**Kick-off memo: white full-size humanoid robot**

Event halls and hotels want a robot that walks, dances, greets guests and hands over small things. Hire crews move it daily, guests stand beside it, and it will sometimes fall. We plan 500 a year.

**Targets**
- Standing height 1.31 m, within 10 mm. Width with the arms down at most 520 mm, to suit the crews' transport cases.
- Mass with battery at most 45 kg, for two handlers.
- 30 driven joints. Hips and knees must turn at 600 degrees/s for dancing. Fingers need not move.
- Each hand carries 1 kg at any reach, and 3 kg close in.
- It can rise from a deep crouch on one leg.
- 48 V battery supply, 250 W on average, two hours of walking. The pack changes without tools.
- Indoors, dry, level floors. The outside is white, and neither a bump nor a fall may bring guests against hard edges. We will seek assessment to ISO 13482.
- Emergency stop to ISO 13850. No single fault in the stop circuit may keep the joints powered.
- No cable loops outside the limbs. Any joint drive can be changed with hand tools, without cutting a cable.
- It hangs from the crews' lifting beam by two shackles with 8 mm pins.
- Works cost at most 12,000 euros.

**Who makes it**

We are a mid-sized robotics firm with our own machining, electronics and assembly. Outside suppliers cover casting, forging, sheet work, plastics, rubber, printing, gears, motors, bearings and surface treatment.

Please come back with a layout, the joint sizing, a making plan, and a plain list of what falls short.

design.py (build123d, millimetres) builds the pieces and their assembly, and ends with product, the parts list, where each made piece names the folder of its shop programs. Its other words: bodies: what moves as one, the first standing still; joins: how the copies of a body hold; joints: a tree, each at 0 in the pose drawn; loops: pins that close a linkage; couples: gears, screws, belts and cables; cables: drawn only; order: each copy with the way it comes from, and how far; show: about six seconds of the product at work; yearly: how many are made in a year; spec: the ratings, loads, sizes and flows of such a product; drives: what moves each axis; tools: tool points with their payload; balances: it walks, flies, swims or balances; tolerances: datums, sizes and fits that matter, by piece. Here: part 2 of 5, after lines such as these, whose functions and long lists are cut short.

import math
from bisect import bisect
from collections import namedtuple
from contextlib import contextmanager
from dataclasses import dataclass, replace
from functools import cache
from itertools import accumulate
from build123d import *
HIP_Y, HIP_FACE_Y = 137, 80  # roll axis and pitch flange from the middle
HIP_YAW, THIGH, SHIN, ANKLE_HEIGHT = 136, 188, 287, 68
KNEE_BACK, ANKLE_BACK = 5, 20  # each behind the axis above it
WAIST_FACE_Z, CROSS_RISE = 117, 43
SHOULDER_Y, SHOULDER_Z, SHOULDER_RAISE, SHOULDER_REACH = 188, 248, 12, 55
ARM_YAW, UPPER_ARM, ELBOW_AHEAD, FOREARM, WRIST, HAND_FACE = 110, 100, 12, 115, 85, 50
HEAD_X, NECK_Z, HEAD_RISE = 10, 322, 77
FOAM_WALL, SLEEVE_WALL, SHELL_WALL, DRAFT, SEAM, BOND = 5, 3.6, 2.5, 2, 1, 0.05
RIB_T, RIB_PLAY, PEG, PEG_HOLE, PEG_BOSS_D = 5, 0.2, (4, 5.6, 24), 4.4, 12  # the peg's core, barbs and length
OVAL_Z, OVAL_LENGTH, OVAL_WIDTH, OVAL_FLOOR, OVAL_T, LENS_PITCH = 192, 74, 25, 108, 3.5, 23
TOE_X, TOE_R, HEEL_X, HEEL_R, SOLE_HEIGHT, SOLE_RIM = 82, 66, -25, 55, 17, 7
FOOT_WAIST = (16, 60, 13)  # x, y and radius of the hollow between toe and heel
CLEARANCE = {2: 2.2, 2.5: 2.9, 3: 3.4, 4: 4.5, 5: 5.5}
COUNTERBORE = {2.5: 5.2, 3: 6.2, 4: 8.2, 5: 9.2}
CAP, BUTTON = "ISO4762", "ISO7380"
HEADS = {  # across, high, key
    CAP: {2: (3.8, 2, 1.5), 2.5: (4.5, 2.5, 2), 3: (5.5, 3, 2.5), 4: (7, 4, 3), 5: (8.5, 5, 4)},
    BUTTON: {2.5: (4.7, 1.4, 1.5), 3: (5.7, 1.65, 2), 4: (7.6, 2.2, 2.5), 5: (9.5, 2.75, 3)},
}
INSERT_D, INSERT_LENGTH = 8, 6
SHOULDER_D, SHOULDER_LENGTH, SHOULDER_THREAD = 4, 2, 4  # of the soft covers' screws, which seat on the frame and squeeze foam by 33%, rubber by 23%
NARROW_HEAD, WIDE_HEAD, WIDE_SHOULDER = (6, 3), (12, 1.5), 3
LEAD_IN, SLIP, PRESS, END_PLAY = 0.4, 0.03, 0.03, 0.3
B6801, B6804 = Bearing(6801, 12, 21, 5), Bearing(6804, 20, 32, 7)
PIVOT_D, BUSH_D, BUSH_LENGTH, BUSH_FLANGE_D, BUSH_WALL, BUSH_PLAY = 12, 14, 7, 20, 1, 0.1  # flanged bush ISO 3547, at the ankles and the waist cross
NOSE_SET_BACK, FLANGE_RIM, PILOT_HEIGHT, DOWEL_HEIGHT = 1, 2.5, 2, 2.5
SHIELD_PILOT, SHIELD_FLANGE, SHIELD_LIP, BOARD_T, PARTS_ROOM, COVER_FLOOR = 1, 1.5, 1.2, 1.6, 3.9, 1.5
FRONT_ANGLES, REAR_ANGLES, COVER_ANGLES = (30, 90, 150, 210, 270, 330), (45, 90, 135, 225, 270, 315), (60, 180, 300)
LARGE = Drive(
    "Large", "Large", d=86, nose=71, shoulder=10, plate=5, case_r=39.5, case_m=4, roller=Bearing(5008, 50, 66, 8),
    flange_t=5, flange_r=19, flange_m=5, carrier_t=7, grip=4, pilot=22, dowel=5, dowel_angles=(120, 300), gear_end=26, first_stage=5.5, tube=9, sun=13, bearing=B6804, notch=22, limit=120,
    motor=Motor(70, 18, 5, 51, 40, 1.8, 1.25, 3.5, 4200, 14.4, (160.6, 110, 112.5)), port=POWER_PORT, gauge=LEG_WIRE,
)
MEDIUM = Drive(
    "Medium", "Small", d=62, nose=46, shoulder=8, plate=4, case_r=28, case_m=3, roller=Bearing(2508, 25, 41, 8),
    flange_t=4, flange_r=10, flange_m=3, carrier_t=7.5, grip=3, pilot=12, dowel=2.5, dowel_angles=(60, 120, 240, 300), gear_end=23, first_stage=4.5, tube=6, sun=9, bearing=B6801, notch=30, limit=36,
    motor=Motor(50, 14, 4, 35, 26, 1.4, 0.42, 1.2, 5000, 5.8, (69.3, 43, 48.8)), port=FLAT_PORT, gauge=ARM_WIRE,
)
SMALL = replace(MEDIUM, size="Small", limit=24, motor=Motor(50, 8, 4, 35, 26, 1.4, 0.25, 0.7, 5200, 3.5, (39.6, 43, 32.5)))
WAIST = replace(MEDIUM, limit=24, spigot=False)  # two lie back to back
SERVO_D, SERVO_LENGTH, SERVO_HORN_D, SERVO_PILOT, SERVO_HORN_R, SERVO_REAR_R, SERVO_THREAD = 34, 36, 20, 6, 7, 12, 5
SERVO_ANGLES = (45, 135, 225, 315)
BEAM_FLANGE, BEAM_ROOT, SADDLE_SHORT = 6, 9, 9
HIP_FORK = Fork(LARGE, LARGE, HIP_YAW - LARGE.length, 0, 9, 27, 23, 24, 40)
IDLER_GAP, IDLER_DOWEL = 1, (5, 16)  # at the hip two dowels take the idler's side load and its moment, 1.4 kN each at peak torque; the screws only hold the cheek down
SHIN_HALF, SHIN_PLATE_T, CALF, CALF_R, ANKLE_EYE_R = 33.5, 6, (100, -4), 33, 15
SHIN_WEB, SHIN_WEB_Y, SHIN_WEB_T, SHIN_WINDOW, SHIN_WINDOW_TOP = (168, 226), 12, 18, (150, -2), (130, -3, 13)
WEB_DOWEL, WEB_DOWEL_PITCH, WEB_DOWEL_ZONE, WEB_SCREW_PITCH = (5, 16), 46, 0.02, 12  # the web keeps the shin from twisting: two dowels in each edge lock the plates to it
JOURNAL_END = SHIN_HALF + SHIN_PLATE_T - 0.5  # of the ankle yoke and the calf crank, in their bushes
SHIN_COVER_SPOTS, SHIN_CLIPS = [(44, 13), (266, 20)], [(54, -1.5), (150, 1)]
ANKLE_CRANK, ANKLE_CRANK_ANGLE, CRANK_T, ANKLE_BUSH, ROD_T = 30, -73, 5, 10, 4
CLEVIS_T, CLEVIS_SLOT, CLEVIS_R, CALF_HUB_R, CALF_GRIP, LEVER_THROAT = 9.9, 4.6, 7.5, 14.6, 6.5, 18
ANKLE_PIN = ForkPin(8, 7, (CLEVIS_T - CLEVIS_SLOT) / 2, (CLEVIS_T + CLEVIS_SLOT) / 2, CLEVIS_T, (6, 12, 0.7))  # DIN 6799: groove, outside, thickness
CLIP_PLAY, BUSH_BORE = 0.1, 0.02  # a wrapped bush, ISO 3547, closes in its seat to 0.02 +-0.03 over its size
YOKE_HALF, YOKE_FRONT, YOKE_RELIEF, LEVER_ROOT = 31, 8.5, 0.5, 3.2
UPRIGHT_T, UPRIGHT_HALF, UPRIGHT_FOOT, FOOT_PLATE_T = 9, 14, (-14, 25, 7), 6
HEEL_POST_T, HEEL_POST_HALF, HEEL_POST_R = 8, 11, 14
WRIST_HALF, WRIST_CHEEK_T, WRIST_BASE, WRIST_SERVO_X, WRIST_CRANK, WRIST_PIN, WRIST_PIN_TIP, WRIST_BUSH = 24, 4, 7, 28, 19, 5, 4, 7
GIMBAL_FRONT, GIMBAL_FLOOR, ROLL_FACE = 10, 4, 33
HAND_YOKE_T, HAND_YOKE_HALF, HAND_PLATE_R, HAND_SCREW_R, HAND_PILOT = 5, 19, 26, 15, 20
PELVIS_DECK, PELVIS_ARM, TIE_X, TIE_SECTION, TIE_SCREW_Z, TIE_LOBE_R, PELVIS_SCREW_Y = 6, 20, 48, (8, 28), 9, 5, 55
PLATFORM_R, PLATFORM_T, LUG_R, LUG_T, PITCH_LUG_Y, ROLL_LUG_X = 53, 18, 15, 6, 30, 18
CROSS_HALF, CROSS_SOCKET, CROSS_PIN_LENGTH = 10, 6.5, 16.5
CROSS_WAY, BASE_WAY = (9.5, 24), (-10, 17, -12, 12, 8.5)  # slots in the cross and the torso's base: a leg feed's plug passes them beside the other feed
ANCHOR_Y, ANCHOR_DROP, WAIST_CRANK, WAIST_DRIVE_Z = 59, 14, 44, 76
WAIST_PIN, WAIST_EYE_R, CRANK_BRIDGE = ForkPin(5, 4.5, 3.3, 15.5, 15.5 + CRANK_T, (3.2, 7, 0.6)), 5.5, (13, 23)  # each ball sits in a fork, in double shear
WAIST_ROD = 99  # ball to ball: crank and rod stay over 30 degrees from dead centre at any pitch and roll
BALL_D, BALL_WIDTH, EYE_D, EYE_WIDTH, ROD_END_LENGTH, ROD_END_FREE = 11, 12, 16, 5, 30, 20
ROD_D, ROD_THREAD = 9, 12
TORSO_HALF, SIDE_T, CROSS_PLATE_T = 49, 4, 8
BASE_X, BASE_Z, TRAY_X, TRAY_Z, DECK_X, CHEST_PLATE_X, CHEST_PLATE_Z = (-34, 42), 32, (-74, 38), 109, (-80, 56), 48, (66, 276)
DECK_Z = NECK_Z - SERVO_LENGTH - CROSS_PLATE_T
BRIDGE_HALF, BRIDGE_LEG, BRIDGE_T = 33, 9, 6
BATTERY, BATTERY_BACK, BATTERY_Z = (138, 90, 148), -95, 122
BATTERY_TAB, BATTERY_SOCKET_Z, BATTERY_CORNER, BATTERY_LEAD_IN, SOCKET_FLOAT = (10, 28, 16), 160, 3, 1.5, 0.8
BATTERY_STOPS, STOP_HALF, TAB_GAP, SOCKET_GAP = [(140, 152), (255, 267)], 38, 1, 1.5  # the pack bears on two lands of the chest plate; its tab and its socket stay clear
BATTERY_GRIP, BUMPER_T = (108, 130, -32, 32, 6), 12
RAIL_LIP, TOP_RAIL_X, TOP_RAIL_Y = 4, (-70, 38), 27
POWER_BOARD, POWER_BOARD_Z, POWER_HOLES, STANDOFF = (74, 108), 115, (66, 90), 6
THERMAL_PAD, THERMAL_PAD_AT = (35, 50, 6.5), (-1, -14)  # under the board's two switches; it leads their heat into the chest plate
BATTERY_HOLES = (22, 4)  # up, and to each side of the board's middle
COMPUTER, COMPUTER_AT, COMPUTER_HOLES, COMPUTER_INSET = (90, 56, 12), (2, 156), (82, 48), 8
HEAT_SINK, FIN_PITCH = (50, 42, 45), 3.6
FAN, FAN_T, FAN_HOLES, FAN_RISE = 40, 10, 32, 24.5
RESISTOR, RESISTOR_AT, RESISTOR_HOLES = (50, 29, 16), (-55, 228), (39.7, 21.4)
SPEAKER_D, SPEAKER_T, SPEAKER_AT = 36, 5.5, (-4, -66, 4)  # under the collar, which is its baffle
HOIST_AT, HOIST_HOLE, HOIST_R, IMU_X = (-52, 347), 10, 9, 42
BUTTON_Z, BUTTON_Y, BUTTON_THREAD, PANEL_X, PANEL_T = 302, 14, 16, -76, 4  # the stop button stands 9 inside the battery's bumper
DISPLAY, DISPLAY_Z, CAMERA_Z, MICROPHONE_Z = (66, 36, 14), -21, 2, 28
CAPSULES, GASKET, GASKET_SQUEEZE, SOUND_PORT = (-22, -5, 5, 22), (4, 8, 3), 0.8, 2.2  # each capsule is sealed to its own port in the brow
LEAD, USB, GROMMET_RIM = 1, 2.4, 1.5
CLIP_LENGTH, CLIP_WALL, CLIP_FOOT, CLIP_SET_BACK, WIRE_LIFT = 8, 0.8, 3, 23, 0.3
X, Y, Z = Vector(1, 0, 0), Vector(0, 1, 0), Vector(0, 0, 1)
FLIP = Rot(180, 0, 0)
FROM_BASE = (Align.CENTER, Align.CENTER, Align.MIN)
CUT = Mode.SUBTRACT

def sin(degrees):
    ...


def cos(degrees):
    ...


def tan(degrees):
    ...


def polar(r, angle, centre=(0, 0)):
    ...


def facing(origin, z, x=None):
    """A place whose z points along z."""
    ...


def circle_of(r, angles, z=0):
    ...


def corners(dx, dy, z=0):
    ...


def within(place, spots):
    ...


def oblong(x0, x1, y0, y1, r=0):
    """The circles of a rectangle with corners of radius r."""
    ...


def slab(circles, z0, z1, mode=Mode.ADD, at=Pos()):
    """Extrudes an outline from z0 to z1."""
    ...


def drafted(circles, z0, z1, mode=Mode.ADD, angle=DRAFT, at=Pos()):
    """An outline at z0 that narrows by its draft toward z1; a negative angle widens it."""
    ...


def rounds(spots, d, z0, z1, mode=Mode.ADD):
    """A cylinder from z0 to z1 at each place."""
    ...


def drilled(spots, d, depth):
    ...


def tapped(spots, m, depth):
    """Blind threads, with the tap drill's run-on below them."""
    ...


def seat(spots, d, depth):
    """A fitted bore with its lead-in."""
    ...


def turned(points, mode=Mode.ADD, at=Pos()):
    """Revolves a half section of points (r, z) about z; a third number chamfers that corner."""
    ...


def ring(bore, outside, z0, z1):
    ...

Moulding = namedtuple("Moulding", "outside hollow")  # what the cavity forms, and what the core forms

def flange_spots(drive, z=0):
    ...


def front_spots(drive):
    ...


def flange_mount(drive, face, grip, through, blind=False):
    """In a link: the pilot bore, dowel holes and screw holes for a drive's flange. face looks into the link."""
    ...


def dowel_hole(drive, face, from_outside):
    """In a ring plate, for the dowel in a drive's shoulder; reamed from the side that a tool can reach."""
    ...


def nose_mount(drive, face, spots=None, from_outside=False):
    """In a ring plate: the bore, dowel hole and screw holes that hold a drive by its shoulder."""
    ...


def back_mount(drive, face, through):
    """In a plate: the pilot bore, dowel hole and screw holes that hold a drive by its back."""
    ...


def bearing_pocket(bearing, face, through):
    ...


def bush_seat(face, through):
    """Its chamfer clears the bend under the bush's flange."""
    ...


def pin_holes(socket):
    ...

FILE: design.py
def make_cover_screw(shoulder, head):
    r, rim, top = SHOULDER_D / 2, head[0] / 2, shoulder + head[1]
    with BuildPart() as screw:
        turned([(0, -SHOULDER_THREAD), (1.5, -SHOULDER_THREAD, 0.3), (1.5, 0), (r, 0), (r, shoulder), (rim, shoulder), (rim, top, 0.3), (0, top)])
        with BuildSketch(Plane.XY.offset(top)):
            RegularPolygon(1, 6, major_radius=False)
        extrude(amount=-1.5, mode=CUT)
    return screw.part


def make_dowel(d, length):
    with BuildPart() as pin:
        turned([(0, 0), (d / 2, 0, d / 10), (d / 2, length, d / 10), (0, length)])
    return pin.part


def make_seam_peg():
    """Its middle lies on z = 0, with four barbs toward each end."""
    core, barb, length = PEG
    half = [p for k in range(4) for p in ((core / 2, length / 2 - 2.5 * k), (barb / 2, length / 2 - 2.5 * k - 2), (core / 2, length / 2 - 2.5 * k - 2))]
    with BuildPart() as peg:
        turned([(0, length / 2), *half, *[(r, -z) for r, z in half[::-1]], (0, -length / 2)])
    return peg.part


def make_e_clip(groove, outside, t):
    with BuildPart() as clip:
        add(ring(groove, outside, 0, t))
        slab(oblong(0, outside, -0.44 * groove, 0.44 * groove), 0, t, CUT)
    return clip.part


def make_nut(thread, across, high):
    with BuildPart() as nut:
        with BuildSketch():
            RegularPolygon(across / 2, 6, major_radius=False)
            Circle(thread / 2, mode=CUT)
        extrude(amount=high)
    return nut.part


def make_pivot_bush():
    """Its flange stands on z = 0. It is sold oversize."""
    bore, r, end = PIVOT_D / 2 + 0.02, (BUSH_D + PRESS) / 2, BUSH_WALL - BUSH_LENGTH
    with BuildPart() as bush:
        turned([(bore, end), (r, end, 0.3), (r, 0), (BUSH_FLANGE_D / 2, 0), (BUSH_FLANGE_D / 2, BUSH_WALL), (bore, BUSH_WALL, 0.5)])
    return bush.part


def make_grommet(hole, through):
    """A rubber sleeve, drawn free; its rim stands on z = 0."""
    r, end = hole / 2 + 0.15, -through - 1
    with BuildPart() as grommet:
        turned([(r - 1, end), (r, end, 0.4), (r, 0), (r + 2, 0), (r + 2, GROMMET_RIM), (r - 1, GROMMET_RIM, 0.8)])
    return grommet.part


def make_cable_clip(gauge):
    """A saddle on z = 0, over a harness that runs along x."""
    core, pair = gauge
    half, high, long = core + pair / 2 + 0.1, core + WIRE_LIFT + 0.1, CLIP_LENGTH / 2
    with BuildPart() as clip:
        slab(oblong(-long, long, -half - CLIP_WALL - CLIP_FOOT, half + CLIP_WALL + CLIP_FOOT, 1), 0, CLIP_WALL)
        slab(oblong(-long, long, -half - CLIP_WALL, half + CLIP_WALL), 0, high + CLIP_WALL)
        slab(oblong(-long, long, -half, half), 0, high, CUT)
    return clip.part


def make_tapping_screw():
    with BuildPart() as screw:
        turned([(0, -9.5), (0.3, -9.5), (1.45, -7.2), (1.45, 0), (2.75, 0), (2.75, 2.4, 1), (0, 2.4)])
    return screw.part


def make_insert():
    return ring(3, INSERT_D, -INSERT_LENGTH, 0)


def make_bearing_ring(bearing, inner):
    split = (bearing.bore + 0.32 * (bearing.outside - bearing.bore)) / 2
    edge, face = (bearing.bore / 2, split) if inner else (bearing.outside / 2, split + 0.05)
    with BuildPart() as piece:
        turned([(edge, 0, 0.3), (face, 0), (face, bearing.width), (edge, bearing.width, 0.3)])
    return piece.part


def horn_spots(z=0):
    return circle_of(SERVO_HORN_R, SERVO_ANGLES, z)


def servo_rear_spots():
    return [spot * FLIP for spot in circle_of(SERVO_REAR_R, SERVO_ANGLES, -SERVO_LENGTH)]


def horn_mount(face, grip, through):
    seat([face * FLIP], SERVO_PILOT, through)
    rounds(within(face, horn_spots()), CLEARANCE[2.5], 0, grip, CUT)
    if through > grip:
        rounds(within(face, horn_spots()), COUNTERBORE[2.5], grip, through, CUT)


def make_servo_case():
    horn = SERVO_HORN_D / 2 + 0.05
    with BuildPart() as case:
        turned([(0, -SERVO_LENGTH), (SERVO_D / 2, -SERVO_LENGTH, 0.5), (SERVO_D / 2, -1, 1), (horn, -1), (horn, -8.05), (0, -8.05)])
        tapped(servo_rear_spots(), 2.5, SERVO_THREAD)
    return case.part


def make_servo_output():
    with BuildPart() as horn:
        turned([(0, -8), (SERVO_HORN_D / 2, -8), (SERVO_HORN_D / 2, 0), ((SERVO_PILOT - SLIP) / 2, 0), ((SERVO_PILOT - SLIP) / 2, 1.5, 0.3), (0, 1.5)])
        tapped(horn_spots(), 2.5, SERVO_THREAD)
    return horn.part


def make_rod_end():
    """The bolt runs along z, the shank along x."""
    with BuildPart() as eye:
        Cylinder(EYE_D / 2, EYE_WIDTH)
        rounds([facing((0, 0, 0), X)], 4.6, 0, 12)
        rounds([facing((0, 0, 0), X)], 5, 12, ROD_END_LENGTH)
        Sphere(BALL_D / 2 + 0.03, mode=CUT)
    return eye.part


def make_rod_end_ball():
    with BuildPart() as ball:
        Sphere(BALL_D / 2)
        Cylinder(3.2, BALL_WIDTH)
        Cylinder(2.53, BALL_WIDTH, mode=CUT)
    return ball.part


def make_standoff(high):
    with BuildPart() as post:
        with BuildSketch():
            RegularPolygon(2.75, 6, major_radius=False)
        extrude(amount=high)
        rounds([Pos()], 3, -6, 0)
        drilled([Pos(0, 0, high)], 3, 5)
    return post.part


def make_thumb_screw():
    with BuildPart() as screw:
        turned([(0, -20), (2, -20, 0.4), (2, 0), (4, 0), (4, 6), (8, 6), (8, 9.5, 0.5), (0, 9.5)])
    return screw.part


def make_battery():
    """Drawn in the torso's frame; the thumb screw through the tab at its back presses it on its stops."""
    long, wide, high = BATTERY
    back = facing((BATTERY_BACK, 0, BATTERY_Z), X, Z)
    tab_from = TRAY_X[0] - TAB_GAP - BATTERY_BACK
    with BuildPart() as pack:
        slab(oblong(0, high, -wide / 2, wide / 2, BATTERY_CORNER), 0, long, at=back)
        chamfer(pack.edges().group_by(Axis.X)[-1], BATTERY_LEAD_IN)
        slab(oblong(-BATTERY_TAB[2], 6, -BATTERY_TAB[1] / 2, BATTERY_TAB[1] / 2, 4), tab_from - BATTERY_TAB[0], tab_from, at=back)
        slab(oblong(*BATTERY_GRIP), 0, 9, CUT, back)
        rounds([back * Pos(TRAY_Z + CROSS_PLATE_T / 2 - BATTERY_Z, 0)], CLEARANCE[4], 0, tab_from, CUT)
        pocket = back * Pos(BATTERY_SOCKET_Z - BATTERY_Z, 0)
        slab(oblong(-4, 4, -11, 11, 1), long - 5.5 - SOCKET_GAP, long, CUT, pocket)
        drafted(oblong(-4, 4, -11, 11, 1), long - BATTERY_LEAD_IN, long, CUT, -45, pocket)
    return pack.part


def make_battery_socket():
    """Its flange lies on z = 0 and floats on two shoulder screws; the blades stand on +z."""
    gap = CHEST_PLATE_X - BATTERY_BACK - BATTERY[0]
    with BuildPart() as socket:
        slab(oblong(-6, 6, -23, 23, 2), 0, WIDE_SHOULDER - 0.1)
        slab(oblong(-3.9, 3.9, -10.9, 10.9, 1), -5, gap + 5.5)
        chamfer(socket.edges().group_by(Axis.Z)[-1], 0.8)
        rounds([Pos(0, y) for y in (-18, 18)], SHOULDER_D + 2 * SOCKET_FLOAT, 0, WIDE_SHOULDER, CUT)
    return socket.part


FAN_AT = facing((COMPUTER_INSET - COMPUTER[0] / 2, 0, FAN_RISE), -X, Z)  # on a computer
FAN_SPOTS = within(FAN_AT, corners(FAN_HOLES, FAN_HOLES))
RESISTOR_SPOTS = corners(*RESISTOR_HOLES)[::3]


def make_computer():
    """Its heat sink is a finned tunnel along x, with a fan's threads at the rear end."""
    (long, wide, high), (sink_long, sink_wide, top), rear = COMPUTER, HEAT_SINK, FAN_AT.position.X
    with BuildPart() as unit:
        slab(oblong(-long / 2, long / 2, -wide / 2, wide / 2, 3), 0, 4)
        slab(oblong(rear, -rear, 1 - wide / 2, wide / 2 - 1), 4, high)
        slab(oblong(rear, rear + sink_long, -sink_wide / 2, sink_wide / 2), high, top)
        for k in range(-5, 6):
            slab(oblong(-long, long, FIN_PITCH * k - 1.3, FIN_PITCH * k + 1.3), high, top - (2 if abs(k) < 4 else 8), CUT)
        rounds(corners(*COMPUTER_HOLES), CLEARANCE[3], 0, 4, CUT)
        tapped(FAN_SPOTS, 3, 7)
    return unit.part


def make_braking_resistor():
    long, wide, high = RESISTOR
    with BuildPart() as resistor:
        slab(oblong(-long / 2, long / 2, -wide / 2, wide / 2), 0, 2.5)
        slab(oblong(-long / 2, long / 2, -7.2, 7.2), 2.5, high)
        rounds([ALONG_X * Pos(0, high / 2)], 3, -long / 2 - 8, long / 2 + 8)
        rounds(RESISTOR_SPOTS, CLEARANCE[3], 0, 2.5, CUT)
    return resistor.part


def make_fan():
    with BuildPart() as fan:
        slab(oblong(-FAN / 2, FAN / 2, -FAN / 2, FAN / 2, 3), 0, FAN_T)
        rounds([Pos()], FAN - 2.6, 0, FAN_T, CUT)
        rounds([Pos()], 21, 0, FAN_T - 1)
        for k in range(3):
            slab(oblong(0, FAN / 2 - 0.5, -1, 1), 0, 2, at=Rot(0, 0, 120 * k))
        with Locations(*[Rot(0, 0, k * 360 / 7) * Pos(13, 0, 6) * Rot(35, 0, 0) for k in range(7)]):
            Box(9, 8, 0.8)
        rounds(corners(FAN_HOLES, FAN_HOLES), 3.5, 0, FAN_T, CUT)
    return fan.part


def make_depth_camera():
    """Its back lies on z = 0, and x runs along its three lenses."""
    reach = OVAL_FLOOR - 1 - CHEST_PLATE_X - CROSS_PLATE_T
    with BuildPart() as camera:
        slab(oblong(-12, 12, -22, 22, 3), 0, 3)
        slab(oblong(-12, 12, -12, 12), 3, 25)
        slab(oblong(-38, 38, -12.5, 12.5, 10), 25, reach - 9)
        rounds([Pos(k * LENS_PITCH, 0) for k in (-1, 0, 1)], 13, reach - 9, reach)
        rounds([Pos(0, y) for y in (-18, 18)], CLEARANCE[3], 0, 3, CUT)
    return camera.part


def make_speaker():
    with BuildPart() as speaker:
        turned([(0, -SPEAKER_T), (9, -SPEAKER_T), (9, -3.5), (SPEAKER_D / 2 - 3, -2), (SPEAKER_D / 2 - BOND, -2), (SPEAKER_D / 2 - BOND, 0), (SPEAKER_D / 2 - 2, 0), (0, -1.5)])
    return speaker.part


def make_inertial_sensor():
    with BuildPart() as sensor:
        slab(oblong(-10, 10, -19, 19, 2), 0, 3)
        slab(oblong(-10, 10, -11, 11), 3, 10)
        rounds([Pos(0, y) for y in (-15, 15)], CLEARANCE[3], 0, 3, CUT)
    return sensor.part


def make_button(head_d, reach):
    """The panel's outer face is z = 0."""
    r = BUTTON_THREAD / 2
    with BuildPart() as button:
        turned([(0, -24), (r - 1, -24), (r - 1, -10), (r, -10), (r, 0), (r + 1.5, 0), (r + 1.5, reach - 8), (head_d / 2, reach - 7), (head_d / 2, reach, 2), (0, reach)])
    return button.part


DISPLAY_SPOTS = [Pos(x, 8) * FLIP for x in (-29, 29)]


def make_display():
    wide, high, deep = DISPLAY
    with BuildPart() as display:
        slab(oblong(-wide / 2, wide / 2, -high / 2, high / 2, 3), 0, deep)
        tapped(DISPLAY_SPOTS, 3, 6)
    return display.part


def make_face_camera():
    with BuildPart() as camera:
        slab(oblong(-17, 17, -4, 10, 1), 0, 3)
        rounds([Pos()], 7, 3, 24)
        rounds([Pos(x, 5) for x in (-12, 12)], CLEARANCE[3], 0, 3, CUT)
    return camera.part


def make_microphones():
    with BuildPart() as strip:
        slab(oblong(-26, 26, -5, 5, 1), 0, 3)
        rounds([Pos(x, 0) for x in CAPSULES], GASKET[0], 3, 4.5)
        rounds([Pos(x, 0) for x in (-12, 12)], CLEARANCE[3], 0, 3, CUT)
    return strip.part


def make_thermal_pad():
    """Drawn free."""
    with BuildPart() as pad:
        Box(*THERMAL_PAD, align=FROM_BASE)
    return pad.part


def make_power_board():
    high, wide = POWER_BOARD
    with BuildPart() as board:
        slab(oblong(-high / 2, high / 2, -wide / 2, wide / 2), 0, BOARD_T)
        rounds(corners(*POWER_HOLES) + [Pos(BATTERY_HOLES[0], way * BATTERY_HOLES[1]) for way in (1, -1)], 3.2, 0, BOARD_T, CUT)
        for side in SIDES:
            pin_holes(leg_socket(side))
    return board.part


# ================================================================ limb frames
ALONG_X = facing((0, 0, 0), X, Y)  # outlines in (y, z), extruded along x
ALONG_Y = facing((0, 0, 0), Y, Z)  # outlines in (z, x), extruded along y


def filleted(points):
    """The circles of an anticlockwise polygon whose corners (x, y, r) are rounded."""
    circles = []
    for before, (x, y, r), after in zip(points[-1:] + points[:-1], points, points[1:] + points[:1]):
        here = Vector(x, y)
        a, b = (Vector(*before[:2]) - here).normalized(), (Vector(*after[:2]) - here).normalized()
        centre = here + (a + b) * (r / abs(a.cross(b).Z))
        circles.append((centre.X, centre.Y, math.copysign(r, b.cross(a).Z)))
    return circles


def barrel_foot(barrel):
    return facing((-barrel.reach, barrel.offset, 0), X, -Z)


def barrel_face(barrel):
    """The output face of the drive in a barrel; its cable notch looks at the foot."""
    return facing((0, 0, barrel.drive.length / 2), Z, -X)


def cap_spots(barrel):
    wall = (barrel.drive.d / 2 + END_PLAY + barrel.r) / 2
    return [facing((0, y, -6), X) for y in (-wall, wall)]


def beam_edge(barrel, x):
    """Half the beam's width at x from its foot."""
    foot, top = barrel.half
    return foot + (top - foot) * x / (barrel.reach - barrel.r)


def beam_cover_spots(barrel, stations):
    """From the foot: the cover screws in the beam's rear flange."""
    return [(x, beam_edge(barrel, x) - BEAM_FLANGE / 2, barrel.deep) for x in stations]


def saddle(barrel):
    """Hollows a barrel for its drive, with a groove for the harness."""
    drive, half = barrel.drive, barrel.drive.length / 2
    floor, groove = half - drive.shoulder, barrel.base.tube / 2 + 2
    rounds([Pos()], drive.d + 2 * END_PLAY, -half, floor, CUT)
    if not barrel.closed:
        slab(oblong(0, 2 * barrel.r, -2 * barrel.r, 2 * barrel.r), -half, floor, CUT)
    slab([(groove - drive.d / 2 - barrel.base.tube + 1.5, barrel.offset / 2, groove + min(abs(barrel.offset) / 2, 3)), (-drive.d / 4, barrel.offset / 2, groove + 3)], -half, 2, CUT)
    nose_mount(drive, barrel_face(barrel), from_outside=barrel.closed)


def make_short_barrel(barrel):
    drive, half, flat = barrel.drive, barrel.drive.length / 2, barrel.r + 2
    with BuildPart() as piece:
        slab([(0, 0, barrel.r), (-flat, barrel.half[1], 0), (-flat, -barrel.half[1], 0)], -half, half - drive.shoulder + drive.plate)
        rounds([barrel_foot(barrel)], 2 * barrel.half[0], 0, barrel.reach - flat)
        saddle(barrel)
        flange_mount(barrel.base, barrel_foot(barrel), barrel.grip, barrel.reach - drive.nose / 2 + 2)
        tapped(cap_spots(barrel), 3, 6)
    return piece.part


def make_long_barrel(barrel, cover_stations):
    drive, base, half = barrel.drive, barrel.base, barrel.drive.length / 2
    foot, (wide, narrow), y = barrel_foot(barrel), barrel.half, barrel.offset
    head = HEADS[CAP][base.flange_m][0] / 2 + 0.5
    web = (head, base.flange_r * cos(30) - head)
    first, last = barrel.grip, barrel.reach - drive.d / 2 - BEAM_ROOT - 2
    with BuildPart() as piece:
        low, high = [(-math.sqrt((barrel.r + BEAM_ROOT + 0.1) ** 2 - v * v), v, -BEAM_ROOT) for v in (y - narrow - BEAM_ROOT, y + narrow + BEAM_ROOT)]
        slab([(-barrel.reach, y + wide, 0), (-barrel.reach, y - wide, 0), low, (0, 0, barrel.r), high], -barrel.deep, barrel.deep)
        rounds([Pos()], 2 * barrel.r, -half if barrel.closed else SADDLE_SHORT - half, half - drive.shoulder + drive.plate)
        saddle(barrel)
        pocket = filleted([(x - barrel.reach, y + s * (beam_edge(barrel, x) - BEAM_FLANGE), head - 0.1) for x, s in ((first, 1), (first, -1), (last, -1), (last, 1))])
        slab(pocket, -barrel.deep, web[0], CUT)
        slab(pocket, web[1], barrel.deep, CUT)
        flange_mount(base, foot, barrel.grip, barrel.grip, blind=True)
        rounds(within(foot, flange_spots(base)), base.flange_m + 3.6, last - head - 1, barrel.reach + barrel.r, CUT)  # for the driver
        slab([(x, y, base.flange_r / 2 - 1) for x in (last - head - barrel.reach, -drive.d / 4)], -half, web[0], CUT)  # an open channel for the harness
        for x, dy, z in beam_cover_spots(barrel, cover_stations):
            tapped([facing((x - barrel.reach, y + dy, s * z), Z * s) for s in (1, -1)], 3, 6)
    return piece.part


def cheek_t(drive):
    return drive.bearing.width + 2


def cheek_z(fork):
    return fork.cross.length / 2 + cheek_t(fork.cross)


def fork_face(fork):
    """The output face of the drive that a fork holds; its cable notch looks at the flange cheek."""
    return facing((fork.drop + fork.axial.length, fork.offset, 0), X, Z)


def idler_spots(fork, pitch):
    z = -fork.cross.length / 2 - IDLER_GAP
    return [Pos(fork.drop - fork.base / 2, fork.offset + s * pitch / 2, z) * FLIP for s in (1, -1) if pitch]


def make_fork(fork, cover_spots):
    half, top, root, y, r = fork.cross.length / 2, cheek_z(fork), fork.drop - fork.base, fork.offset, fork.axial.d / 2
    with BuildPart() as piece:
        tee = [(root - 4.2, y - fork.half - 4.2, -4.2), (root, y - r - 1, 0), (fork.drop, y - r - 1, 0)]
        slab([(0, 0, fork.hub), *tee, *[(x, 2 * y - v, radius) for x, v, radius in tee[::-1]]], half, max(top, r))
        slab(oblong(root, fork.drop, y - r - 1, y + r + 1), -half - IDLER_GAP, half)
        if r > top:
            slab(oblong(-fork.hub, root, -2 * r, 2 * r), top, r, CUT)
        with BuildPart(mode=CUT):
            slab(oblong(y - 2 * r, y + 2 * r, -2 * r, 2 * r), root - 5, fork.drop, at=ALONG_X)
            if r > top:
                rounds([ALONG_X * Pos(y, 0)], 2 * r, root - 5, fork.drop, CUT)
            else:
                slab([(y, 0, r), (y + fork.half + 2, top - 1, 2), (y - fork.half - 2, top - 1, 2)], root - 5, fork.drop, CUT, ALONG_X)
        flange_mount(fork.cross, Pos(0, 0, half), fork.cross.grip, cheek_t(fork.cross))
        back_mount(fork.axial, fork_face(fork), fork.base)
        tapped(idler_spots(fork, fork.idler_pitch), fork.axial.case_m, fork.axial.thread)
        for spot in idler_spots(fork, fork.dowel_pitch):
            seat([spot], IDLER_DOWEL[0], IDLER_DOWEL[1] / 2)
            drilled([spot], IDLER_DOWEL[0] - 0.2, IDLER_DOWEL[1] / 2 + 0.6)
        rounds([Pos(*spot) for spot in cover_spots], 3, half, top, CUT)
    return piece.part


def make_idler_cheek(fork, cover_spots):
    inner, outer, y, half = -fork.cross.length / 2 - IDLER_GAP, -cheek_z(fork), fork.offset, max(fork.half, fork.dowel_pitch / 2 + 6)
    with BuildPart() as cheek:
        slab([(0, 0, fork.hub), (fork.drop - 2, y - half + 2, 2), (fork.drop - 2, y + half - 1, 2)], outer, inner)
        bearing_pocket(fork.cross.bearing, Pos(0, 0, inner), inner - outer)
        m = fork.axial.case_m
        rounds(idler_spots(fork, fork.idler_pitch), CLEARANCE[m], 0, inner - outer, CUT)
        for spot in idler_spots(fork, fork.dowel_pitch):
            seat([spot * FLIP], IDLER_DOWEL[0], inner - outer)
        rounds([Pos(*spot) for spot in cover_spots], 3, outer, inner, CUT)
    return cheek.part


ANKLE_AT = Pos(SHIN, ANKLE_BACK)
WEB_DOWEL_DEPTH = WEB_DOWEL[1] - SHIN_PLATE_T
CALF_FACE = Pos(*CALF, MEDIUM.length - SHIN_HALF)
CRANK_BUSH_AT = Pos(*CALF, SHIN_HALF) * FLIP
ANKLE_ROD = math.dist(CALF, (SHIN, ANKLE_BACK))
KNEE_HUB_Z = LARGE.length / 2 + cheek_t(LARGE)
SHIN_OUTLINE = [(0, 0, HIP_FORK.hub + 1), (*CALF, CALF_R), (SHIN, ANKLE_BACK, ANKLE_EYE_R)]


def web_spots(side):
    return [facing((sum(SHIN_WEB) / 2 + k * WEB_SCREW_PITCH, SHIN_WEB_Y, side * SHIN_HALF), Z * side) for k in (-1, 0, 1)]


def web_dowel_spots(side):
    return [facing((sum(SHIN_WEB) / 2 + k * WEB_DOWEL_PITCH / 2, SHIN_WEB_Y, side * SHIN_HALF), Z * side) for k in (-1, 1)]


def make_shin_plate(side):
    """side 1 is bolted to the knee's flange; side -1 runs on its idler and holds the calf drive."""
    inner, outer = side * SHIN_HALF, side * (SHIN_HALF + SHIN_PLATE_T)
    with BuildPart() as plate:
        slab(SHIN_OUTLINE, *sorted((inner, outer)))
        if side > 0:
            rounds([Pos()], 2 * HIP_FORK.hub, LARGE.length / 2, KNEE_HUB_Z)
            flange_mount(LARGE, Pos(0, 0, LARGE.length / 2), LARGE.grip, cheek_t(LARGE))
            slab([SHIN_WINDOW_TOP, (*SHIN_WINDOW, 11)], inner, outer, CUT)
            seat([CRANK_BUSH_AT], BUSH_D, SHIN_PLATE_T)
        else:
            rounds([Pos()], 2 * HIP_FORK.hub, -KNEE_HUB_Z, inner)
            bearing_pocket(B6804, Pos(0, 0, inner), KNEE_HUB_Z - SHIN_HALF)
            back_mount(MEDIUM, CALF_FACE, SHIN_PLATE_T)
        bush_seat(facing((SHIN, ANKLE_BACK, inner), -Z * side), SHIN_PLATE_T)
        rounds(web_spots(side), CLEARANCE[4], 0, SHIN_PLATE_T, CUT)
        seat([spot * FLIP for spot in web_dowel_spots(side)], WEB_DOWEL[0], SHIN_PLATE_T)
        rounds([Pos(*spot) for spot in SHIN_COVER_SPOTS], 3, *sorted((inner, outer)), CUT)
    return plate.part


def make_shin_web():
    x0, x1 = SHIN_WEB
    with BuildPart() as web:
        slab(oblong(-SHIN_HALF, SHIN_HALF, x0, x1, 1), SHIN_WEB_Y - SHIN_WEB_T / 2, SHIN_WEB_Y + SHIN_WEB_T / 2, at=ALONG_Y)
        slab(oblong(14 - SHIN_HALF, SHIN_HALF - 14, x0 + 9, x1 - 9, 7), 0, 2 * SHIN_WEB_Y, CUT, ALONG_Y)
        tapped(web_spots(1) + web_spots(-1), 4, 9)
        dowels = web_dowel_spots(1) + web_dowel_spots(-1)
        seat(dowels, WEB_DOWEL[0], WEB_DOWEL_DEPTH)
        drilled(dowels, WEB_DOWEL[0] - 0.2, WEB_DOWEL_DEPTH + 0.6)
    return web.part


def pin_bores(pin, head):
    seat([head], pin.d, pin.near)
    drilled([head], pin.tip, pin.through)

def make_waist_crank():
    """Its hollow flanks clear the leaning rod. The fork's outer cheek stands on a bridge beside the flange screws."""
    (start, end), r = CRANK_BRIDGE, WAIST_EYE_R
    with BuildPart() as crank:
        slab([(0, 0, 15), (28, -30 - r - 0.5, -30), (WAIST_CRANK, 0, r), (28, 30 + r + 0.5, -30)], 0, CRANK_T)
        slab([(start + 2, 2 - r, 2), (WAIST_CRANK, 0, r), (start + 2, r - 2, 2)], CRANK_T, WAIST_PIN.through)
        slab(oblong(CRANK_T, WAIST_PIN.through - WAIST_PIN.near, end, 2 * WAIST_CRANK, 2.2), -r, r, CUT, ALONG_Y)
        flange_mount(WAIST, Pos(), WAIST.grip, CRANK_T)
        pin_bores(WAIST_PIN, Pos(WAIST_CRANK, 0, WAIST_PIN.through))
    return crank.part


def make_calf_crank():
    """Forked, so that the link's pin is held on both sides. Its journal runs in the shin's drive plate, which takes the link's thrust off the drive."""
    r, floor, end = (PIVOT_D - SLIP) / 2, PILOT_HEIGHT + 1, JOURNAL_END - CALF_FACE.position.Z
    with BuildPart() as crank:
        slab([(0, 0, CALF_HUB_R), (ANKLE_CRANK, 0, CLEVIS_R)], 0, CLEVIS_T)
        slab(oblong(CALF_HUB_R, 2 * ANKLE_CRANK, -ANKLE_CRANK, ANKLE_CRANK), (CLEVIS_T - CLEVIS_SLOT) / 2, (CLEVIS_T + CLEVIS_SLOT) / 2, CUT)
        flange_mount(MEDIUM, Pos(), CALF_GRIP, CLEVIS_T)
        rounds([Pos()], MEDIUM.pilot, floor, CLEVIS_T)
        turned([(0, CLEVIS_T), (r, CLEVIS_T), (r, end, LEAD_IN), (0, end)])
        pin_bores(ANKLE_PIN, Pos(ANKLE_CRANK, 0, CLEVIS_T))
    return crank.part


def clip_groove(pin):
    """Its diameter, its edge toward the head, and its width."""
    return pin.clip[0], -pin.through - CLIP_PLAY, pin.clip[2] + CLIP_PLAY


def make_fork_pin(pin, grooved=True):
    """Its head stands on z = 0. It is pressed into both cheeks of a fork, and takes an E-clip behind them; only its undersize journal meets the bush or ball."""
    (groove, z, width), head = clip_groove(pin), pin.d / 2 + 1.5
    neck, journal, tip, end = (pin.d + PRESS) / 2, (pin.d - SLIP) / 2, (pin.tip + PRESS) / 2, z - width - 1.5
    with BuildPart() as piece:
        turned([(0, end), (tip, end, 0.3), (tip, 0.05 - pin.far), (journal, 0.35 - pin.far), (journal, -pin.near), (neck, 0.2 - pin.near), (neck, 0), (head, 0), (head, 0.8, 0.2), (0, 0.8)])
        if grooved:
            add(ring(groove, 2 * pin.d, z - width, z), mode=CUT)
    return piece.part


def make_link(length, bush, rib=None):
    """A long one is thicker in its middle, against buckling."""
    eye, waist = bush / 2 + 2.5, bush / 2 + 0.25
    with BuildPart() as link:
        with BuildSketch() as outline:
            with Locations((0, 0), (length, 0)):
                Circle(eye)
            Rectangle(length, 2 * waist, align=(Align.MIN, Align.CENTER))
            fillet([v for v in outline.vertices() if abs(v.Y) > 1], 8)
        extrude(amount=ROD_T)
        if rib:
            start, end, high = rib
            slab(oblong(start, length - end, -waist, waist), -high, ROD_T + high)
        seat([Pos(x, 0, ROD_T) for x in (0, length)], bush, ROD_T)
    return link.part


def make_wrist_pin():
    """Its head stands on z = 0. The bush runs on the undersize journal; the thinner end passes through it, and is pressed in up to the shoulder."""
    journal, tip, head, shoulder = (WRIST_PIN - SLIP) / 2, (WRIST_PIN_TIP + PRESS) / 2, WRIST_PIN / 2 + 1.5, -ROD_T - 2 * END_PLAY
    end = shoulder - ROD_T + 0.2
    with BuildPart() as pin:
        turned([(0, end), (tip, end, 0.3), (tip, shoulder), (journal, shoulder), (journal, 0), (head, 0), (head, 1, 0.2), (0, 1)])
    return pin.part


ROLL_DRIVE_FACE = facing((0, 0, 0), -Y, -X)  # in the ankle yoke
YOKE_SPOTS = [spot for spot, angle in zip(front_spots(SMALL), FRONT_ANGLES) if angle % 180 != 90]
LEVER_Z = CALF_FACE.position.Z


def make_ankle_yoke():
    """A deep ring that pivots on z and holds the roll drive, whose flange looks along -y. Below the pivot it is cut back for the foot's upright."""
    back, pin = SMALL.shoulder, polar(ANKLE_CRANK, ANKLE_CRANK_ANGLE)
    with BuildPart() as yoke:
        slab([(YOKE_HALF - 1, -12, 1), (YOKE_HALF - 1, 12, 1), (0, 2, YOKE_HALF - 0.5), (1 - YOKE_HALF, 12, 1), (1 - YOKE_HALF, -12, 1), (0, -2, YOKE_HALF - 0.5)], -YOKE_FRONT, back, at=ALONG_Y)
        slab(oblong(YOKE_FRONT, 2 * YOKE_HALF, -YOKE_HALF, YOKE_RELIEF), -YOKE_HALF, YOKE_HALF, CUT)
        for side in (1, -1):
            rounds([facing((0, 0, 0), Z * side)], PIVOT_D + 3.6, YOKE_HALF, SHIN_HALF - BUSH_WALL - BUSH_PLAY)
            rounds([facing((0, 0, 0), Z * side)], PIVOT_D - SLIP, YOKE_HALF, JOURNAL_END)
        chamfer([e for k in (0, -1) for e in yoke.edges().group_by(Axis.Z)[k]], LEAD_IN)
        above, below = [(-11, -YOKE_FRONT, 0), (-8, -YOKE_FRONT - LEVER_ROOT, -LEVER_ROOT)], [(11.8, YOKE_RELIEF - LEVER_ROOT, -LEVER_ROOT), (12, YOKE_RELIEF, 0)]
        slab([(0, 0, PIVOT_D / 2 + 1.8), *above, (*pin, CLEVIS_R), *below], LEVER_Z - 5, LEVER_Z + CLEVIS_T)
        slab(oblong(-YOKE_HALF, YOKE_HALF, -2 * ANKLE_CRANK, -YOKE_FRONT), 0, LEVER_Z, CUT)
        slab(oblong(-YOKE_HALF, YOKE_HALF, -2 * ANKLE_CRANK, -LEVER_THROAT), LEVER_Z + (CLEVIS_T - CLEVIS_SLOT) / 2, LEVER_Z + (CLEVIS_T + CLEVIS_SLOT) / 2, CUT)
        pin_bores(ANKLE_PIN, Pos(*pin, LEVER_Z + CLEVIS_T))
        nose_mount(SMALL, ROLL_DRIVE_FACE, YOKE_SPOTS)
        rounds([ALONG_Y], SMALL.nose, -YOKE_FRONT - 0.5, back, CUT)
        rounds(within(ROLL_DRIVE_FACE, YOKE_SPOTS), COUNTERBORE[SMALL.case_m], SMALL.plate, back + YOKE_FRONT, CUT)
    return yoke.part


SOLE_TOP = SOLE_HEIGHT - ANKLE_HEIGHT
UPRIGHT_FACE = facing((0, 0, 0), X, -Z)
UPRIGHT_SPOTS = [Pos(x, y, SOLE_TOP) * FLIP for x in (UPRIGHT_FOOT[0] + 5, UPRIGHT_FOOT[1] - 5) for y in (-8, 8)]


def make_foot_upright():
    back, front, t = UPRIGHT_FOOT
    with BuildPart() as upright:
        side = [(SOLE_TOP, back, 0), (SOLE_TOP + t, back, 0), (SOLE_TOP + t, 0, 3.5), (20, 0, 0), (20, UPRIGHT_T, 0), (SOLE_TOP + t, UPRIGHT_T, 3.5), (SOLE_TOP + t, front, 0), (SOLE_TOP, front, 0)]
        slab(filleted([(z, x, 0) for z, x, _ in side]), -20, 20, at=ALONG_Y)
        slab([(0, 0, 17), (-UPRIGHT_HALF, SOLE_TOP, 0), (UPRIGHT_HALF, SOLE_TOP, 0)], back, front, Mode.INTERSECT, ALONG_X)
        flange_mount(SMALL, UPRIGHT_FACE, SMALL.grip + 2, UPRIGHT_T)
        drilled(UPRIGHT_SPOTS, 4, t)
    return upright.part


HEEL_POST_FACE = facing((-SMALL.length - IDLER_GAP, 0, 0), X, Y)
HEEL_POST_SPOTS = [Pos(HEEL_POST_FACE.position.X - HEEL_POST_T / 2, y, SOLE_TOP) * FLIP for y in (5 - HEEL_POST_HALF, HEEL_POST_HALF - 5)]


def make_heel_post():
    """The foot's second bearing, on the back of the roll drive: it takes the ankle's pitch torque off the output bearing."""
    with BuildPart() as post:
        slab([(0, 0, HEEL_POST_R), (-HEEL_POST_HALF, SOLE_TOP, 0), (HEEL_POST_HALF, SOLE_TOP, 0)], -HEEL_POST_T, 0)
        bearing_pocket(B6801, Pos(), HEEL_POST_T)
        tapped(within(HEEL_POST_FACE.inverse(), HEEL_POST_SPOTS), 4, 8)
    return post.part


def foot_outline(grow):
    x, y, r = FOOT_WAIST
    return [(TOE_X, 0, TOE_R + grow), (x, y, grow - r), (HEEL_X, 0, HEEL_R + grow), (x, -y, grow - r)]


def make_foot_plate():
    """Its top lies on z = 0."""
    spots = within(Pos(0, 0, -SOLE_TOP), UPRIGHT_SPOTS + HEEL_POST_SPOTS)
    with BuildPart() as plate:
        slab(foot_outline(-SOLE_RIM), -FOOT_PLATE_T, 0)
        rounds(spots, CLEARANCE[4], 0, FOOT_PLATE_T, CUT)
        rounds(spots, COUNTERBORE[4], FOOT_PLATE_T - 2.5, FOOT_PLATE_T, CUT)
        for side in (1, -1):
            slab([(TOE_X - 18, side * 26, 16), (TOE_X + 22, side * 22, 14)], -FOOT_PLATE_T, -2.5, CUT)
    return plate.part


WRIST_FOOT = facing((0, 0, 0), X, Y)
PITCH_SERVO_FACE = Pos(WRIST_SERVO_X, 0, SERVO_LENGTH - WRIST_HALF)
ROLL_SERVO_FACE = facing((0, -ROLL_FACE, 0), -Y, X)
WRIST_COVER_SCREWS = [(x, 0, WRIST_HALF + WRIST_CHEEK_T) for x in (9, 58)]
WRIST_LEVER_Z = PITCH_SERVO_FACE.position.Z + ROD_T


def make_wrist_fork():
    outer = WRIST_HALF + WRIST_CHEEK_T
    with BuildPart() as fork:
        slab([(0, 17, 0), (0, -17, 0), (WRIST_SERVO_X + 8, -7, 10), (WRIST, 0, 8), (WRIST_SERVO_X + 8, 7, 10)], -outer, outer)
        slab(oblong(-WRIST_HALF, WRIST_HALF, WRIST_BASE, 2 * WRIST, 3.5), -20, 20, CUT, ALONG_Y)
        flange_mount(SMALL, WRIST_FOOT, WRIST_BASE, WRIST_BASE)
        rounds(within(PITCH_SERVO_FACE, servo_rear_spots()), CLEARANCE[2.5], 0, WRIST_CHEEK_T, CUT)
        rounds([Pos(WRIST, 0)], WRIST_BUSH, -outer, outer, CUT)
        rounds([Pos(x, y) for x, y, _ in WRIST_COVER_SCREWS], 3, -outer, outer, CUT)
    return fork.part


def make_wrist_crank():
    with BuildPart() as crank:
        slab([(0, 0, 11), (WRIST_CRANK, 0, 4.5)], 0, ROD_T)
        horn_mount(Pos(), 2, ROD_T)
        drilled([Pos(WRIST_CRANK, 0, ROD_T)], WRIST_PIN_TIP, ROD_T)
    return crank.part


def make_wrist_gimbal():
    floor, half, r = SERVO_LENGTH - ROLL_FACE, WRIST_HALF - END_PLAY, SERVO_D / 2 + 2
    back = floor + GIMBAL_FLOOR
    with BuildPart() as gimbal:
        slab([(half - 1, -4, 1), (half - 1, 4, 1), (0, 0, r), (1 - half, 4, 1), (1 - half, -4, 1), (0, 0, r)], -GIMBAL_FRONT, back, at=ALONG_Y)
        slab(oblong(WRIST_LEVER_Z - 6, WRIST_LEVER_Z, -4.5, 4.5), back, WRIST_CRANK + 4, at=ALONG_Y)
        seat([facing((0, -GIMBAL_FRONT, 0), -Y)], SERVO_D + 0.1, GIMBAL_FRONT + floor)
        rounds(within(ROLL_SERVO_FACE, servo_rear_spots()), CLEARANCE[2.5], 0, GIMBAL_FLOOR, CUT)
        rounds([ALONG_Y], 9, floor, back, CUT)  # round the servo's socket
        drilled([Pos(0, WRIST_CRANK, WRIST_LEVER_Z)], WRIST_PIN_TIP, 6)
        rounds([Pos()], WRIST_PIN_TIP, -half, half, CUT)
    return gimbal.part


HAND_SPOTS = within(facing((HAND_FACE, 0, 0), -X, Y), circle_of(HAND_SCREW_R, SERVO_ANGLES))


def make_hand_yoke():
    outer, root, half = -ROLL_FACE - HAND_YOKE_T, HAND_FACE - HAND_YOKE_T, HAND_YOKE_HALF
    with BuildPart() as yoke:
        slab([(0, 0, HAND_PLATE_R), (-ROLL_FACE, half, 0), (outer, half, 0), (outer, -half, 0), (-ROLL_FACE, -half, 0)], root, HAND_FACE, at=ALONG_X)
        slab([(0, 0, half), (half, root, 0), (-half, root, 0)], outer, -ROLL_FACE, at=ALONG_Y)
        rounds([ALONG_X], HAND_PILOT - 0.3, HAND_FACE, HAND_FACE + PILOT_HEIGHT)
        horn_mount(ROLL_SERVO_FACE, 2, HAND_YOKE_T)
        rounds(HAND_SPOTS, CLEARANCE[3], 0, HAND_YOKE_T, CUT)
        rounds(HAND_SPOTS, COUNTERBORE[3], HAND_YOKE_T - 2, HAND_YOKE_T, CUT)
    return yoke.part


# ================================================================ trunk frames
WAIST_FACE = facing((0, 0, WAIST_FACE_Z), Z, Y)
PELVIS_INNER = HIP_FACE_Y - LARGE.shoulder


def hip_face(side):
    return facing((0, side * HIP_FACE_Y, 0), Y * side, Vector(cos(30), 0, sin(30)))


def tie_spots(side):
    return [facing((x, side * PELVIS_INNER, z), Y * side) for x in (TIE_X, -TIE_X) for z in (TIE_SCREW_Z, -TIE_SCREW_Z)]


def make_pelvis_frame():
    top, outer = WAIST_FACE_Z - LARGE.length, PELVIS_INNER + LARGE.plate
    with BuildPart() as frame:
        with BuildSketch(Plane.XY.offset(top - PELVIS_DECK)) as deck:
            Circle(LARGE.d / 2 + 1)
            Rectangle(2 * PELVIS_ARM, 2 * outer)
            fillet([v for v in deck.vertices() if 1 < abs(v.Y) < PELVIS_INNER], 11)
        extrude(amount=PELVIS_DECK)
        front = [(top - PELVIS_DECK, PELVIS_ARM, 0), (TIE_SCREW_Z, TIE_X, TIE_LOBE_R), (-TIE_SCREW_Z, TIE_X, TIE_LOBE_R)]
        outline = [*front, (0, 0, LARGE.d / 2 + 2), *[(z, -x, r) for z, x, r in front[::-1]]]
        for side in (1, -1):
            slab(outline, *sorted((side * PELVIS_INNER, side * outer)), at=ALONG_Y)
            seat([facing((0, side * outer, 0), Y * side)], LARGE.nose, LARGE.plate)
            rounds(within(hip_face(side), front_spots(LARGE)), CLEARANCE[4], 0, LARGE.plate, CUT)
            dowel_hole(LARGE, hip_face(side), from_outside=True)
            rounds(tie_spots(side), CLEARANCE[4], 0, LARGE.plate, CUT)
        back_mount(LARGE, WAIST_FACE, PELVIS_DECK)
    return frame.part


def make_pelvis_tie():
    thick, high = TIE_SECTION
    with BuildPart() as tie:
        Box(thick, 2 * PELVIS_INNER, high)
        tapped([facing((0, side * PELVIS_INNER, z), Y * side) for side in (1, -1) for z in (TIE_SCREW_Z, -TIE_SCREW_Z)], 4, 10)
        drilled([facing((thick / 2, side * PELVIS_SCREW_Y, 0), X) for side in (1, -1)], 3, thick)
    return tie.part


BALL_IN_FORK = Pos(0, 0, -(WAIST_PIN.near + WAIST_PIN.far) / 2)  # from under the pin's head


def anchor_face(side):
    """Where the head of a waist rod's lower pin bears on its fork, in the platform."""
    return facing((-WAIST_CRANK, side * ANCHOR_Y, CROSS_RISE - ANCHOR_DROP), -X, Y * side) * BALL_IN_FORK.inverse()


def make_waist_platform():
    rear, r = anchor_face(1).position.X, WAIST_EYE_R
    with BuildPart() as platform:
        ear = [(rear + WAIST_PIN.through, ANCHOR_Y, 8), (rear + 2, ANCHOR_Y + r - 2, 3)]
        slab([(0, 0, PLATFORM_R), *ear, *[(x, -y, radius) for x, y, radius in ear[::-1]]], 0, PLATFORM_T)
        add(ring(2 * HIP_FORK.hub, 2 * PLATFORM_R - 8, 0, PLATFORM_T - 6), mode=CUT)
        for side in (1, -1):
            slab([(PLATFORM_T, LUG_R, 0), (PLATFORM_T, -LUG_R, 0), (CROSS_RISE, 0, LUG_R)], *sorted((side * PITCH_LUG_Y, side * (PITCH_LUG_Y + LUG_T))), at=ALONG_Y)
            bush_seat(facing((0, side * (PITCH_LUG_Y + LUG_T), CROSS_RISE), Y * side), LUG_T)
            for start, end in ((0, WAIST_PIN.near), (WAIST_PIN.far, WAIST_PIN.through)):
                slab(oblong(rear + start, rear + end, side * ANCHOR_Y - r, side * ANCHOR_Y + r, 1), PLATFORM_T, CROSS_RISE - ANCHOR_DROP + r)
            pin_bores(WAIST_PIN, anchor_face(side))
        flange_mount(LARGE, Pos(), 2 * LARGE.grip, PLATFORM_T)
    return platform.part


CROSS_ENDS = [facing(way * (reach - 0.5), way) for way, reach in ((Y, PITCH_LUG_Y), (-Y, PITCH_LUG_Y), (X, ROLL_LUG_X), (-X, ROLL_LUG_X))]


def cross_way(grow=0):
    wide, long = CROSS_WAY
    return [(0, way * (long - wide) / 2, wide / 2 + grow) for way in (-1, 1)]


@cache
def cross_grommet_form():
    """Lines the cross's slot. Drawn free and upside down, with its rim on z = 0."""
    end = GROMMET_RIM + 2 * CROSS_HALF + 1
    with BuildPart() as outside:
        drafted(cross_way(2), 0, GROMMET_RIM)
        drafted(cross_way(0.25), GROMMET_RIM, end, angle=0.6)
    with BuildPart() as hollow:
        drafted(cross_way(-0.75), -1, end + 1, angle=0.6)
        drafted(cross_way(1), -1, 1, angle=45)
    return Moulding(outside.part, hollow.part)


def make_waist_cross():
    with BuildPart() as cross:
        slab(oblong(0.5 - ROLL_LUG_X, ROLL_LUG_X - 0.5, 0.5 - PITCH_LUG_Y, PITCH_LUG_Y - 0.5, 9), -CROSS_HALF, CROSS_HALF)
        seat(CROSS_ENDS, PIVOT_D, CROSS_SOCKET)
        floors = [end * Pos(0, 0, -CROSS_SOCKET) for end in CROSS_ENDS]
        tapped(floors[:2], 4, 7)
        drilled(floors[2:], 4, ROLL_LUG_X - CROSS_SOCKET - 1)
        slab(cross_way(), -CROSS_HALF, CROSS_HALF, CUT)
    return cross.part


def make_cross_pin():
    """Its tip lies on z = 0, and its head runs on the bush's flange."""
    r, head, under = (PIVOT_D - SLIP) / 2, BUSH_FLANGE_D / 2 - 1, CROSS_SOCKET + 0.5 + BUSH_LENGTH + BUSH_PLAY
    with BuildPart() as pin:
        turned([(CLEARANCE[4] / 2, 0), (r, 0, LEAD_IN), (r, under), (head, under), (head, CROSS_PIN_LENGTH, 0.3), (CLEARANCE[4] / 2, CROSS_PIN_LENGTH)])
    return pin.part


WAIST_FLANGE_Y = TORSO_HALF + WAIST.shoulder
CRANK_BALL_Y = WAIST_FLANGE_Y + WAIST_PIN.through + BALL_IN_FORK.position.Z
WAIST_ROD_HALF = round(WAIST_ROD / 2 - ROD_END_FREE)


def make_waist_rod():
    half = WAIST_ROD_HALF
    with BuildPart() as rod:
        turned([(0, -half), (ROD_D / 2, -half, 0.5), (ROD_D / 2, half, 0.5), (0, half)])
        tapped([facing((0, 0, side * half), Z * side) for side in (1, -1)], 5, ROD_THREAD)
    return rod.part


def waist_drive_face(side):
    return facing((0, side * WAIST_FLANGE_Y, WAIST_DRIVE_Z), Y * side, X)


def edge_spots(member, side):
    """The screws through a side plate into a cross member."""
    mid = CROSS_PLATE_T / 2
    points = {
        "base": [(x, BASE_Z + mid) for x in (-14, 8, 30)],
        "tray": [(x, TRAY_Z + mid) for x in (2, 30)],
        "deck": [(x, DECK_Z + mid) for x in (-62, -10, 44)],
        "chest": [(CHEST_PLATE_X + mid, z) for z in (124, 190, 266)],
    }
    return [facing((x, side * TORSO_HALF, z), Y * side) for x, z in points[member]]


def bridge_spots(side):
    """The screws from inside a side plate into the legs of a shoulder bridge."""
    face, spots = shoulder_face(side), []
    for way in (1, -1):
        leg = (face * Pos(0, way * (BRIDGE_HALF - BRIDGE_LEG / 2), 0)).position
        z = leg.Z - (abs(leg.Y) - TORSO_HALF - SIDE_T - 5) * tan(SHOULDER_RAISE)
        spots += [facing((x, side * (TORSO_HALF + SIDE_T), round(z)), -Y * side) for x in (-22, 0, 22)]
    return spots


def shoulder_drive_face(side):
    return shoulder_face(side) * Rot(0, 0, 90)  # cable notch down


def computer_at(side):
    return facing((COMPUTER_AT[0], side * (TORSO_HALF + SIDE_T), COMPUTER_AT[1]), Y * side, X)


def resistor_at(side):
    return facing((RESISTOR_AT[0], side * (TORSO_HALF + SIDE_T), RESISTOR_AT[1]), Y * side, Z)


def make_torso_base():
    with BuildPart() as base:
        slab(oblong(*BASE_X, -TORSO_HALF, TORSO_HALF, 4), BASE_Z, BASE_Z + CROSS_PLATE_T)
        for side in (1, -1):
            slab([(0, 0, LUG_R), (LUG_R, BASE_Z, 0), (-LUG_R, BASE_Z, 0)], *sorted((side * ROLL_LUG_X, side * (ROLL_LUG_X + LUG_T))), at=ALONG_X)
            bush_seat(facing((side * (ROLL_LUG_X + LUG_T), 0, 0), X * side), LUG_T)
            tapped(edge_spots("base", side), 4, 9)
        slab(oblong(*BASE_WAY), BASE_Z, BASE_Z + CROSS_PLATE_T, CUT)
        drilled(GUARD_SPOTS, 3, CROSS_PLATE_T)
    return base.part


GUARD_SPOTS = [Pos(x, y, BASE_Z) * FLIP for x in (BASE_X[0] + 4, BASE_X[1] - 5) for y in (-22, 22)]
SIDE_PLATE = facing((0, TORSO_HALF, 0), Y, Z)  # x up, y forward


def make_side_plate():
    """Its ear stands through the collar, and takes the shackle of a hoist."""
    front, top, local, (x, z) = CHEST_PLATE_X + CROSS_PLATE_T, DECK_Z + CROSS_PLATE_T, SIDE_PLATE.inverse(), HOIST_AT
    ear = [(top, DECK_X[0] + 6, 20), (z + HOIST_R, x - HOIST_R + 1, 7), (z + HOIST_R, x + HOIST_R, 7), (top, x + HOIST_R + 5, 9)]
    waist = local * waist_drive_face(1)
    with BuildPart() as plate:
        slab(filleted([(BASE_Z, BASE_X[1], 4), (BASE_Z, -22, 4), (58, -32, 12), (96, -36, 9), (116, -72, 9), *ear, (top, front, 4), (104, front, 12)]), 0, SIDE_T)
        rounds([Pos(z, x)], HOIST_HOLE, 0, SIDE_T, CUT)
        rounds([waist], WAIST.nose, -WAIST.shoulder, 0, CUT)
        rounds(within(waist, front_spots(WAIST)), CLEARANCE[3], 0, SIDE_T, CUT)
        dowel_hole(WAIST, waist, from_outside=True)
        for member in ("base", "tray", "deck", "chest"):
            rounds(within(local, edge_spots(member, 1)), CLEARANCE[4], 0, SIDE_T, CUT)
        rounds(within(local, bridge_spots(1)), CLEARANCE[4], 0, SIDE_T, CUT)
        drilled(within(local * computer_at(1), corners(*COMPUTER_HOLES)) + within(local * resistor_at(1), corners(*RESISTOR_HOLES)), 3, SIDE_T)
        for window in ((140, 172, -62, 34), (204, 238, -24, 36), (256, 272, -26, 40)):
            slab(oblong(*window, 7), 0, SIDE_T, CUT)
    return plate.part


def make_shoulder_bridge():
    """Holds a shoulder pitch drive by its back; drawn in that drive's frame, with its legs cut to the side plate."""
    back, local = -MEDIUM.length, shoulder_drive_face(1).inverse()
    with BuildPart() as bridge:
        slab(oblong(-BRIDGE_HALF, BRIDGE_HALF, -BRIDGE_HALF, BRIDGE_HALF, 4), back - 40, back)
        slab(oblong(BRIDGE_LEG - BRIDGE_HALF, BRIDGE_HALF - BRIDGE_LEG, -40, 40), back - 40, back - BRIDGE_T, CUT)
        slab(oblong(0, 400, -60, 60), -40, SIDE_T, CUT, local * SIDE_PLATE)
        back_mount(MEDIUM, Pos(), BRIDGE_T)
        tapped(within(local, bridge_spots(1)), 4, 9)
    return bridge.part


LATCH_SPOT = facing((TRAY_X[0], 0, TRAY_Z + CROSS_PLATE_T / 2), -X)
BACK_COVER_SCREWS = [(z + CROSS_PLATE_T / 2, y, -x) for x, z in ((TRAY_X[0], TRAY_Z), (DECK_X[0], DECK_Z)) for y in (-30, 30)]
CHEST_COVER_SCREWS = [(z, y, CHEST_PLATE_X + CROSS_PLATE_T) for z in (176, 250) for y in (-34, 34)]
CHEST_PLATE_FRONT = facing((CHEST_PLATE_X + CROSS_PLATE_T, 0, 0), X, Z)
BATTERY_SOCKET_AT = facing((CHEST_PLATE_X, 0, BATTERY_SOCKET_Z), -X, Z)
BUTTON_PLACES = [facing((PANEL_X, side * BUTTON_Y, BUTTON_Z), -X, Z) for side in (1, -1)]


def make_battery_tray():
    top, rail = TRAY_Z + CROSS_PLATE_T, BATTERY[1] / 2
    with BuildPart() as tray:
        slab(oblong(*TRAY_X, -TORSO_HALF, TORSO_HALF, 3), TRAY_Z, BATTERY_Z + RAIL_LIP)
        slab(oblong(-100, 100, -rail - END_PLAY, rail + END_PLAY), BATTERY_Z, BATTERY_Z + RAIL_LIP, CUT)
        slab(oblong(-100, 100, 11 - rail, rail - 11), top, BATTERY_Z, CUT)
        slab(oblong(-58, -22, -30, 30, 8), TRAY_Z, top, CUT)
        slab(oblong(-14, 30, -30, 30, 8), TRAY_Z, top, CUT)
        tapped(edge_spots("tray", 1) + edge_spots("tray", -1), 4, 9)
        tapped([LATCH_SPOT], 4, 11)
        tapped([facing((-x, y, z), -X) for z, y, x in BACK_COVER_SCREWS[:2]], 3, 6)
    return tray.part


def make_neck_deck():
    top, rail, lip = DECK_Z + CROSS_PLATE_T, BATTERY_Z + BATTERY[2] + 0.5, BATTERY[1] / 2 + END_PLAY
    with BuildPart() as deck:
        slab(oblong(*TOP_RAIL_X, -TORSO_HALF, TORSO_HALF), rail - RAIL_LIP, DECK_Z)  # two rails guide the battery's top
        slab(oblong(*DECK_X, -lip, lip), rail - RAIL_LIP, rail, CUT)
        slab(oblong(*DECK_X, -TOP_RAIL_Y, TOP_RAIL_Y), rail, DECK_Z, CUT)
        slab(oblong(*DECK_X, -TORSO_HALF, TORSO_HALF, 8), DECK_Z, top)
        slab(oblong(PANEL_X, PANEL_X + PANEL_T, -2 * BUTTON_Y, 2 * BUTTON_Y), top, BUTTON_Z + 12)
        drilled(BUTTON_PLACES, BUTTON_THREAD + 0.2, PANEL_T)
        slab(oblong(-60, -16, -18, 18, 8), DECK_Z, top, CUT)
        rounds(within(Pos(HEAD_X, 0, NECK_Z), servo_rear_spots()), CLEARANCE[2.5], 0, CROSS_PLATE_T, CUT)
        drilled([Pos(IMU_X, y, top) for y in (-15, 15)], 3, CROSS_PLATE_T)
        tapped(edge_spots("deck", 1) + edge_spots("deck", -1), 4, 9)
        tapped([facing((-x, y, z), -X) for z, y, x in BACK_COVER_SCREWS[2:]], 3, 6)
    return deck.part
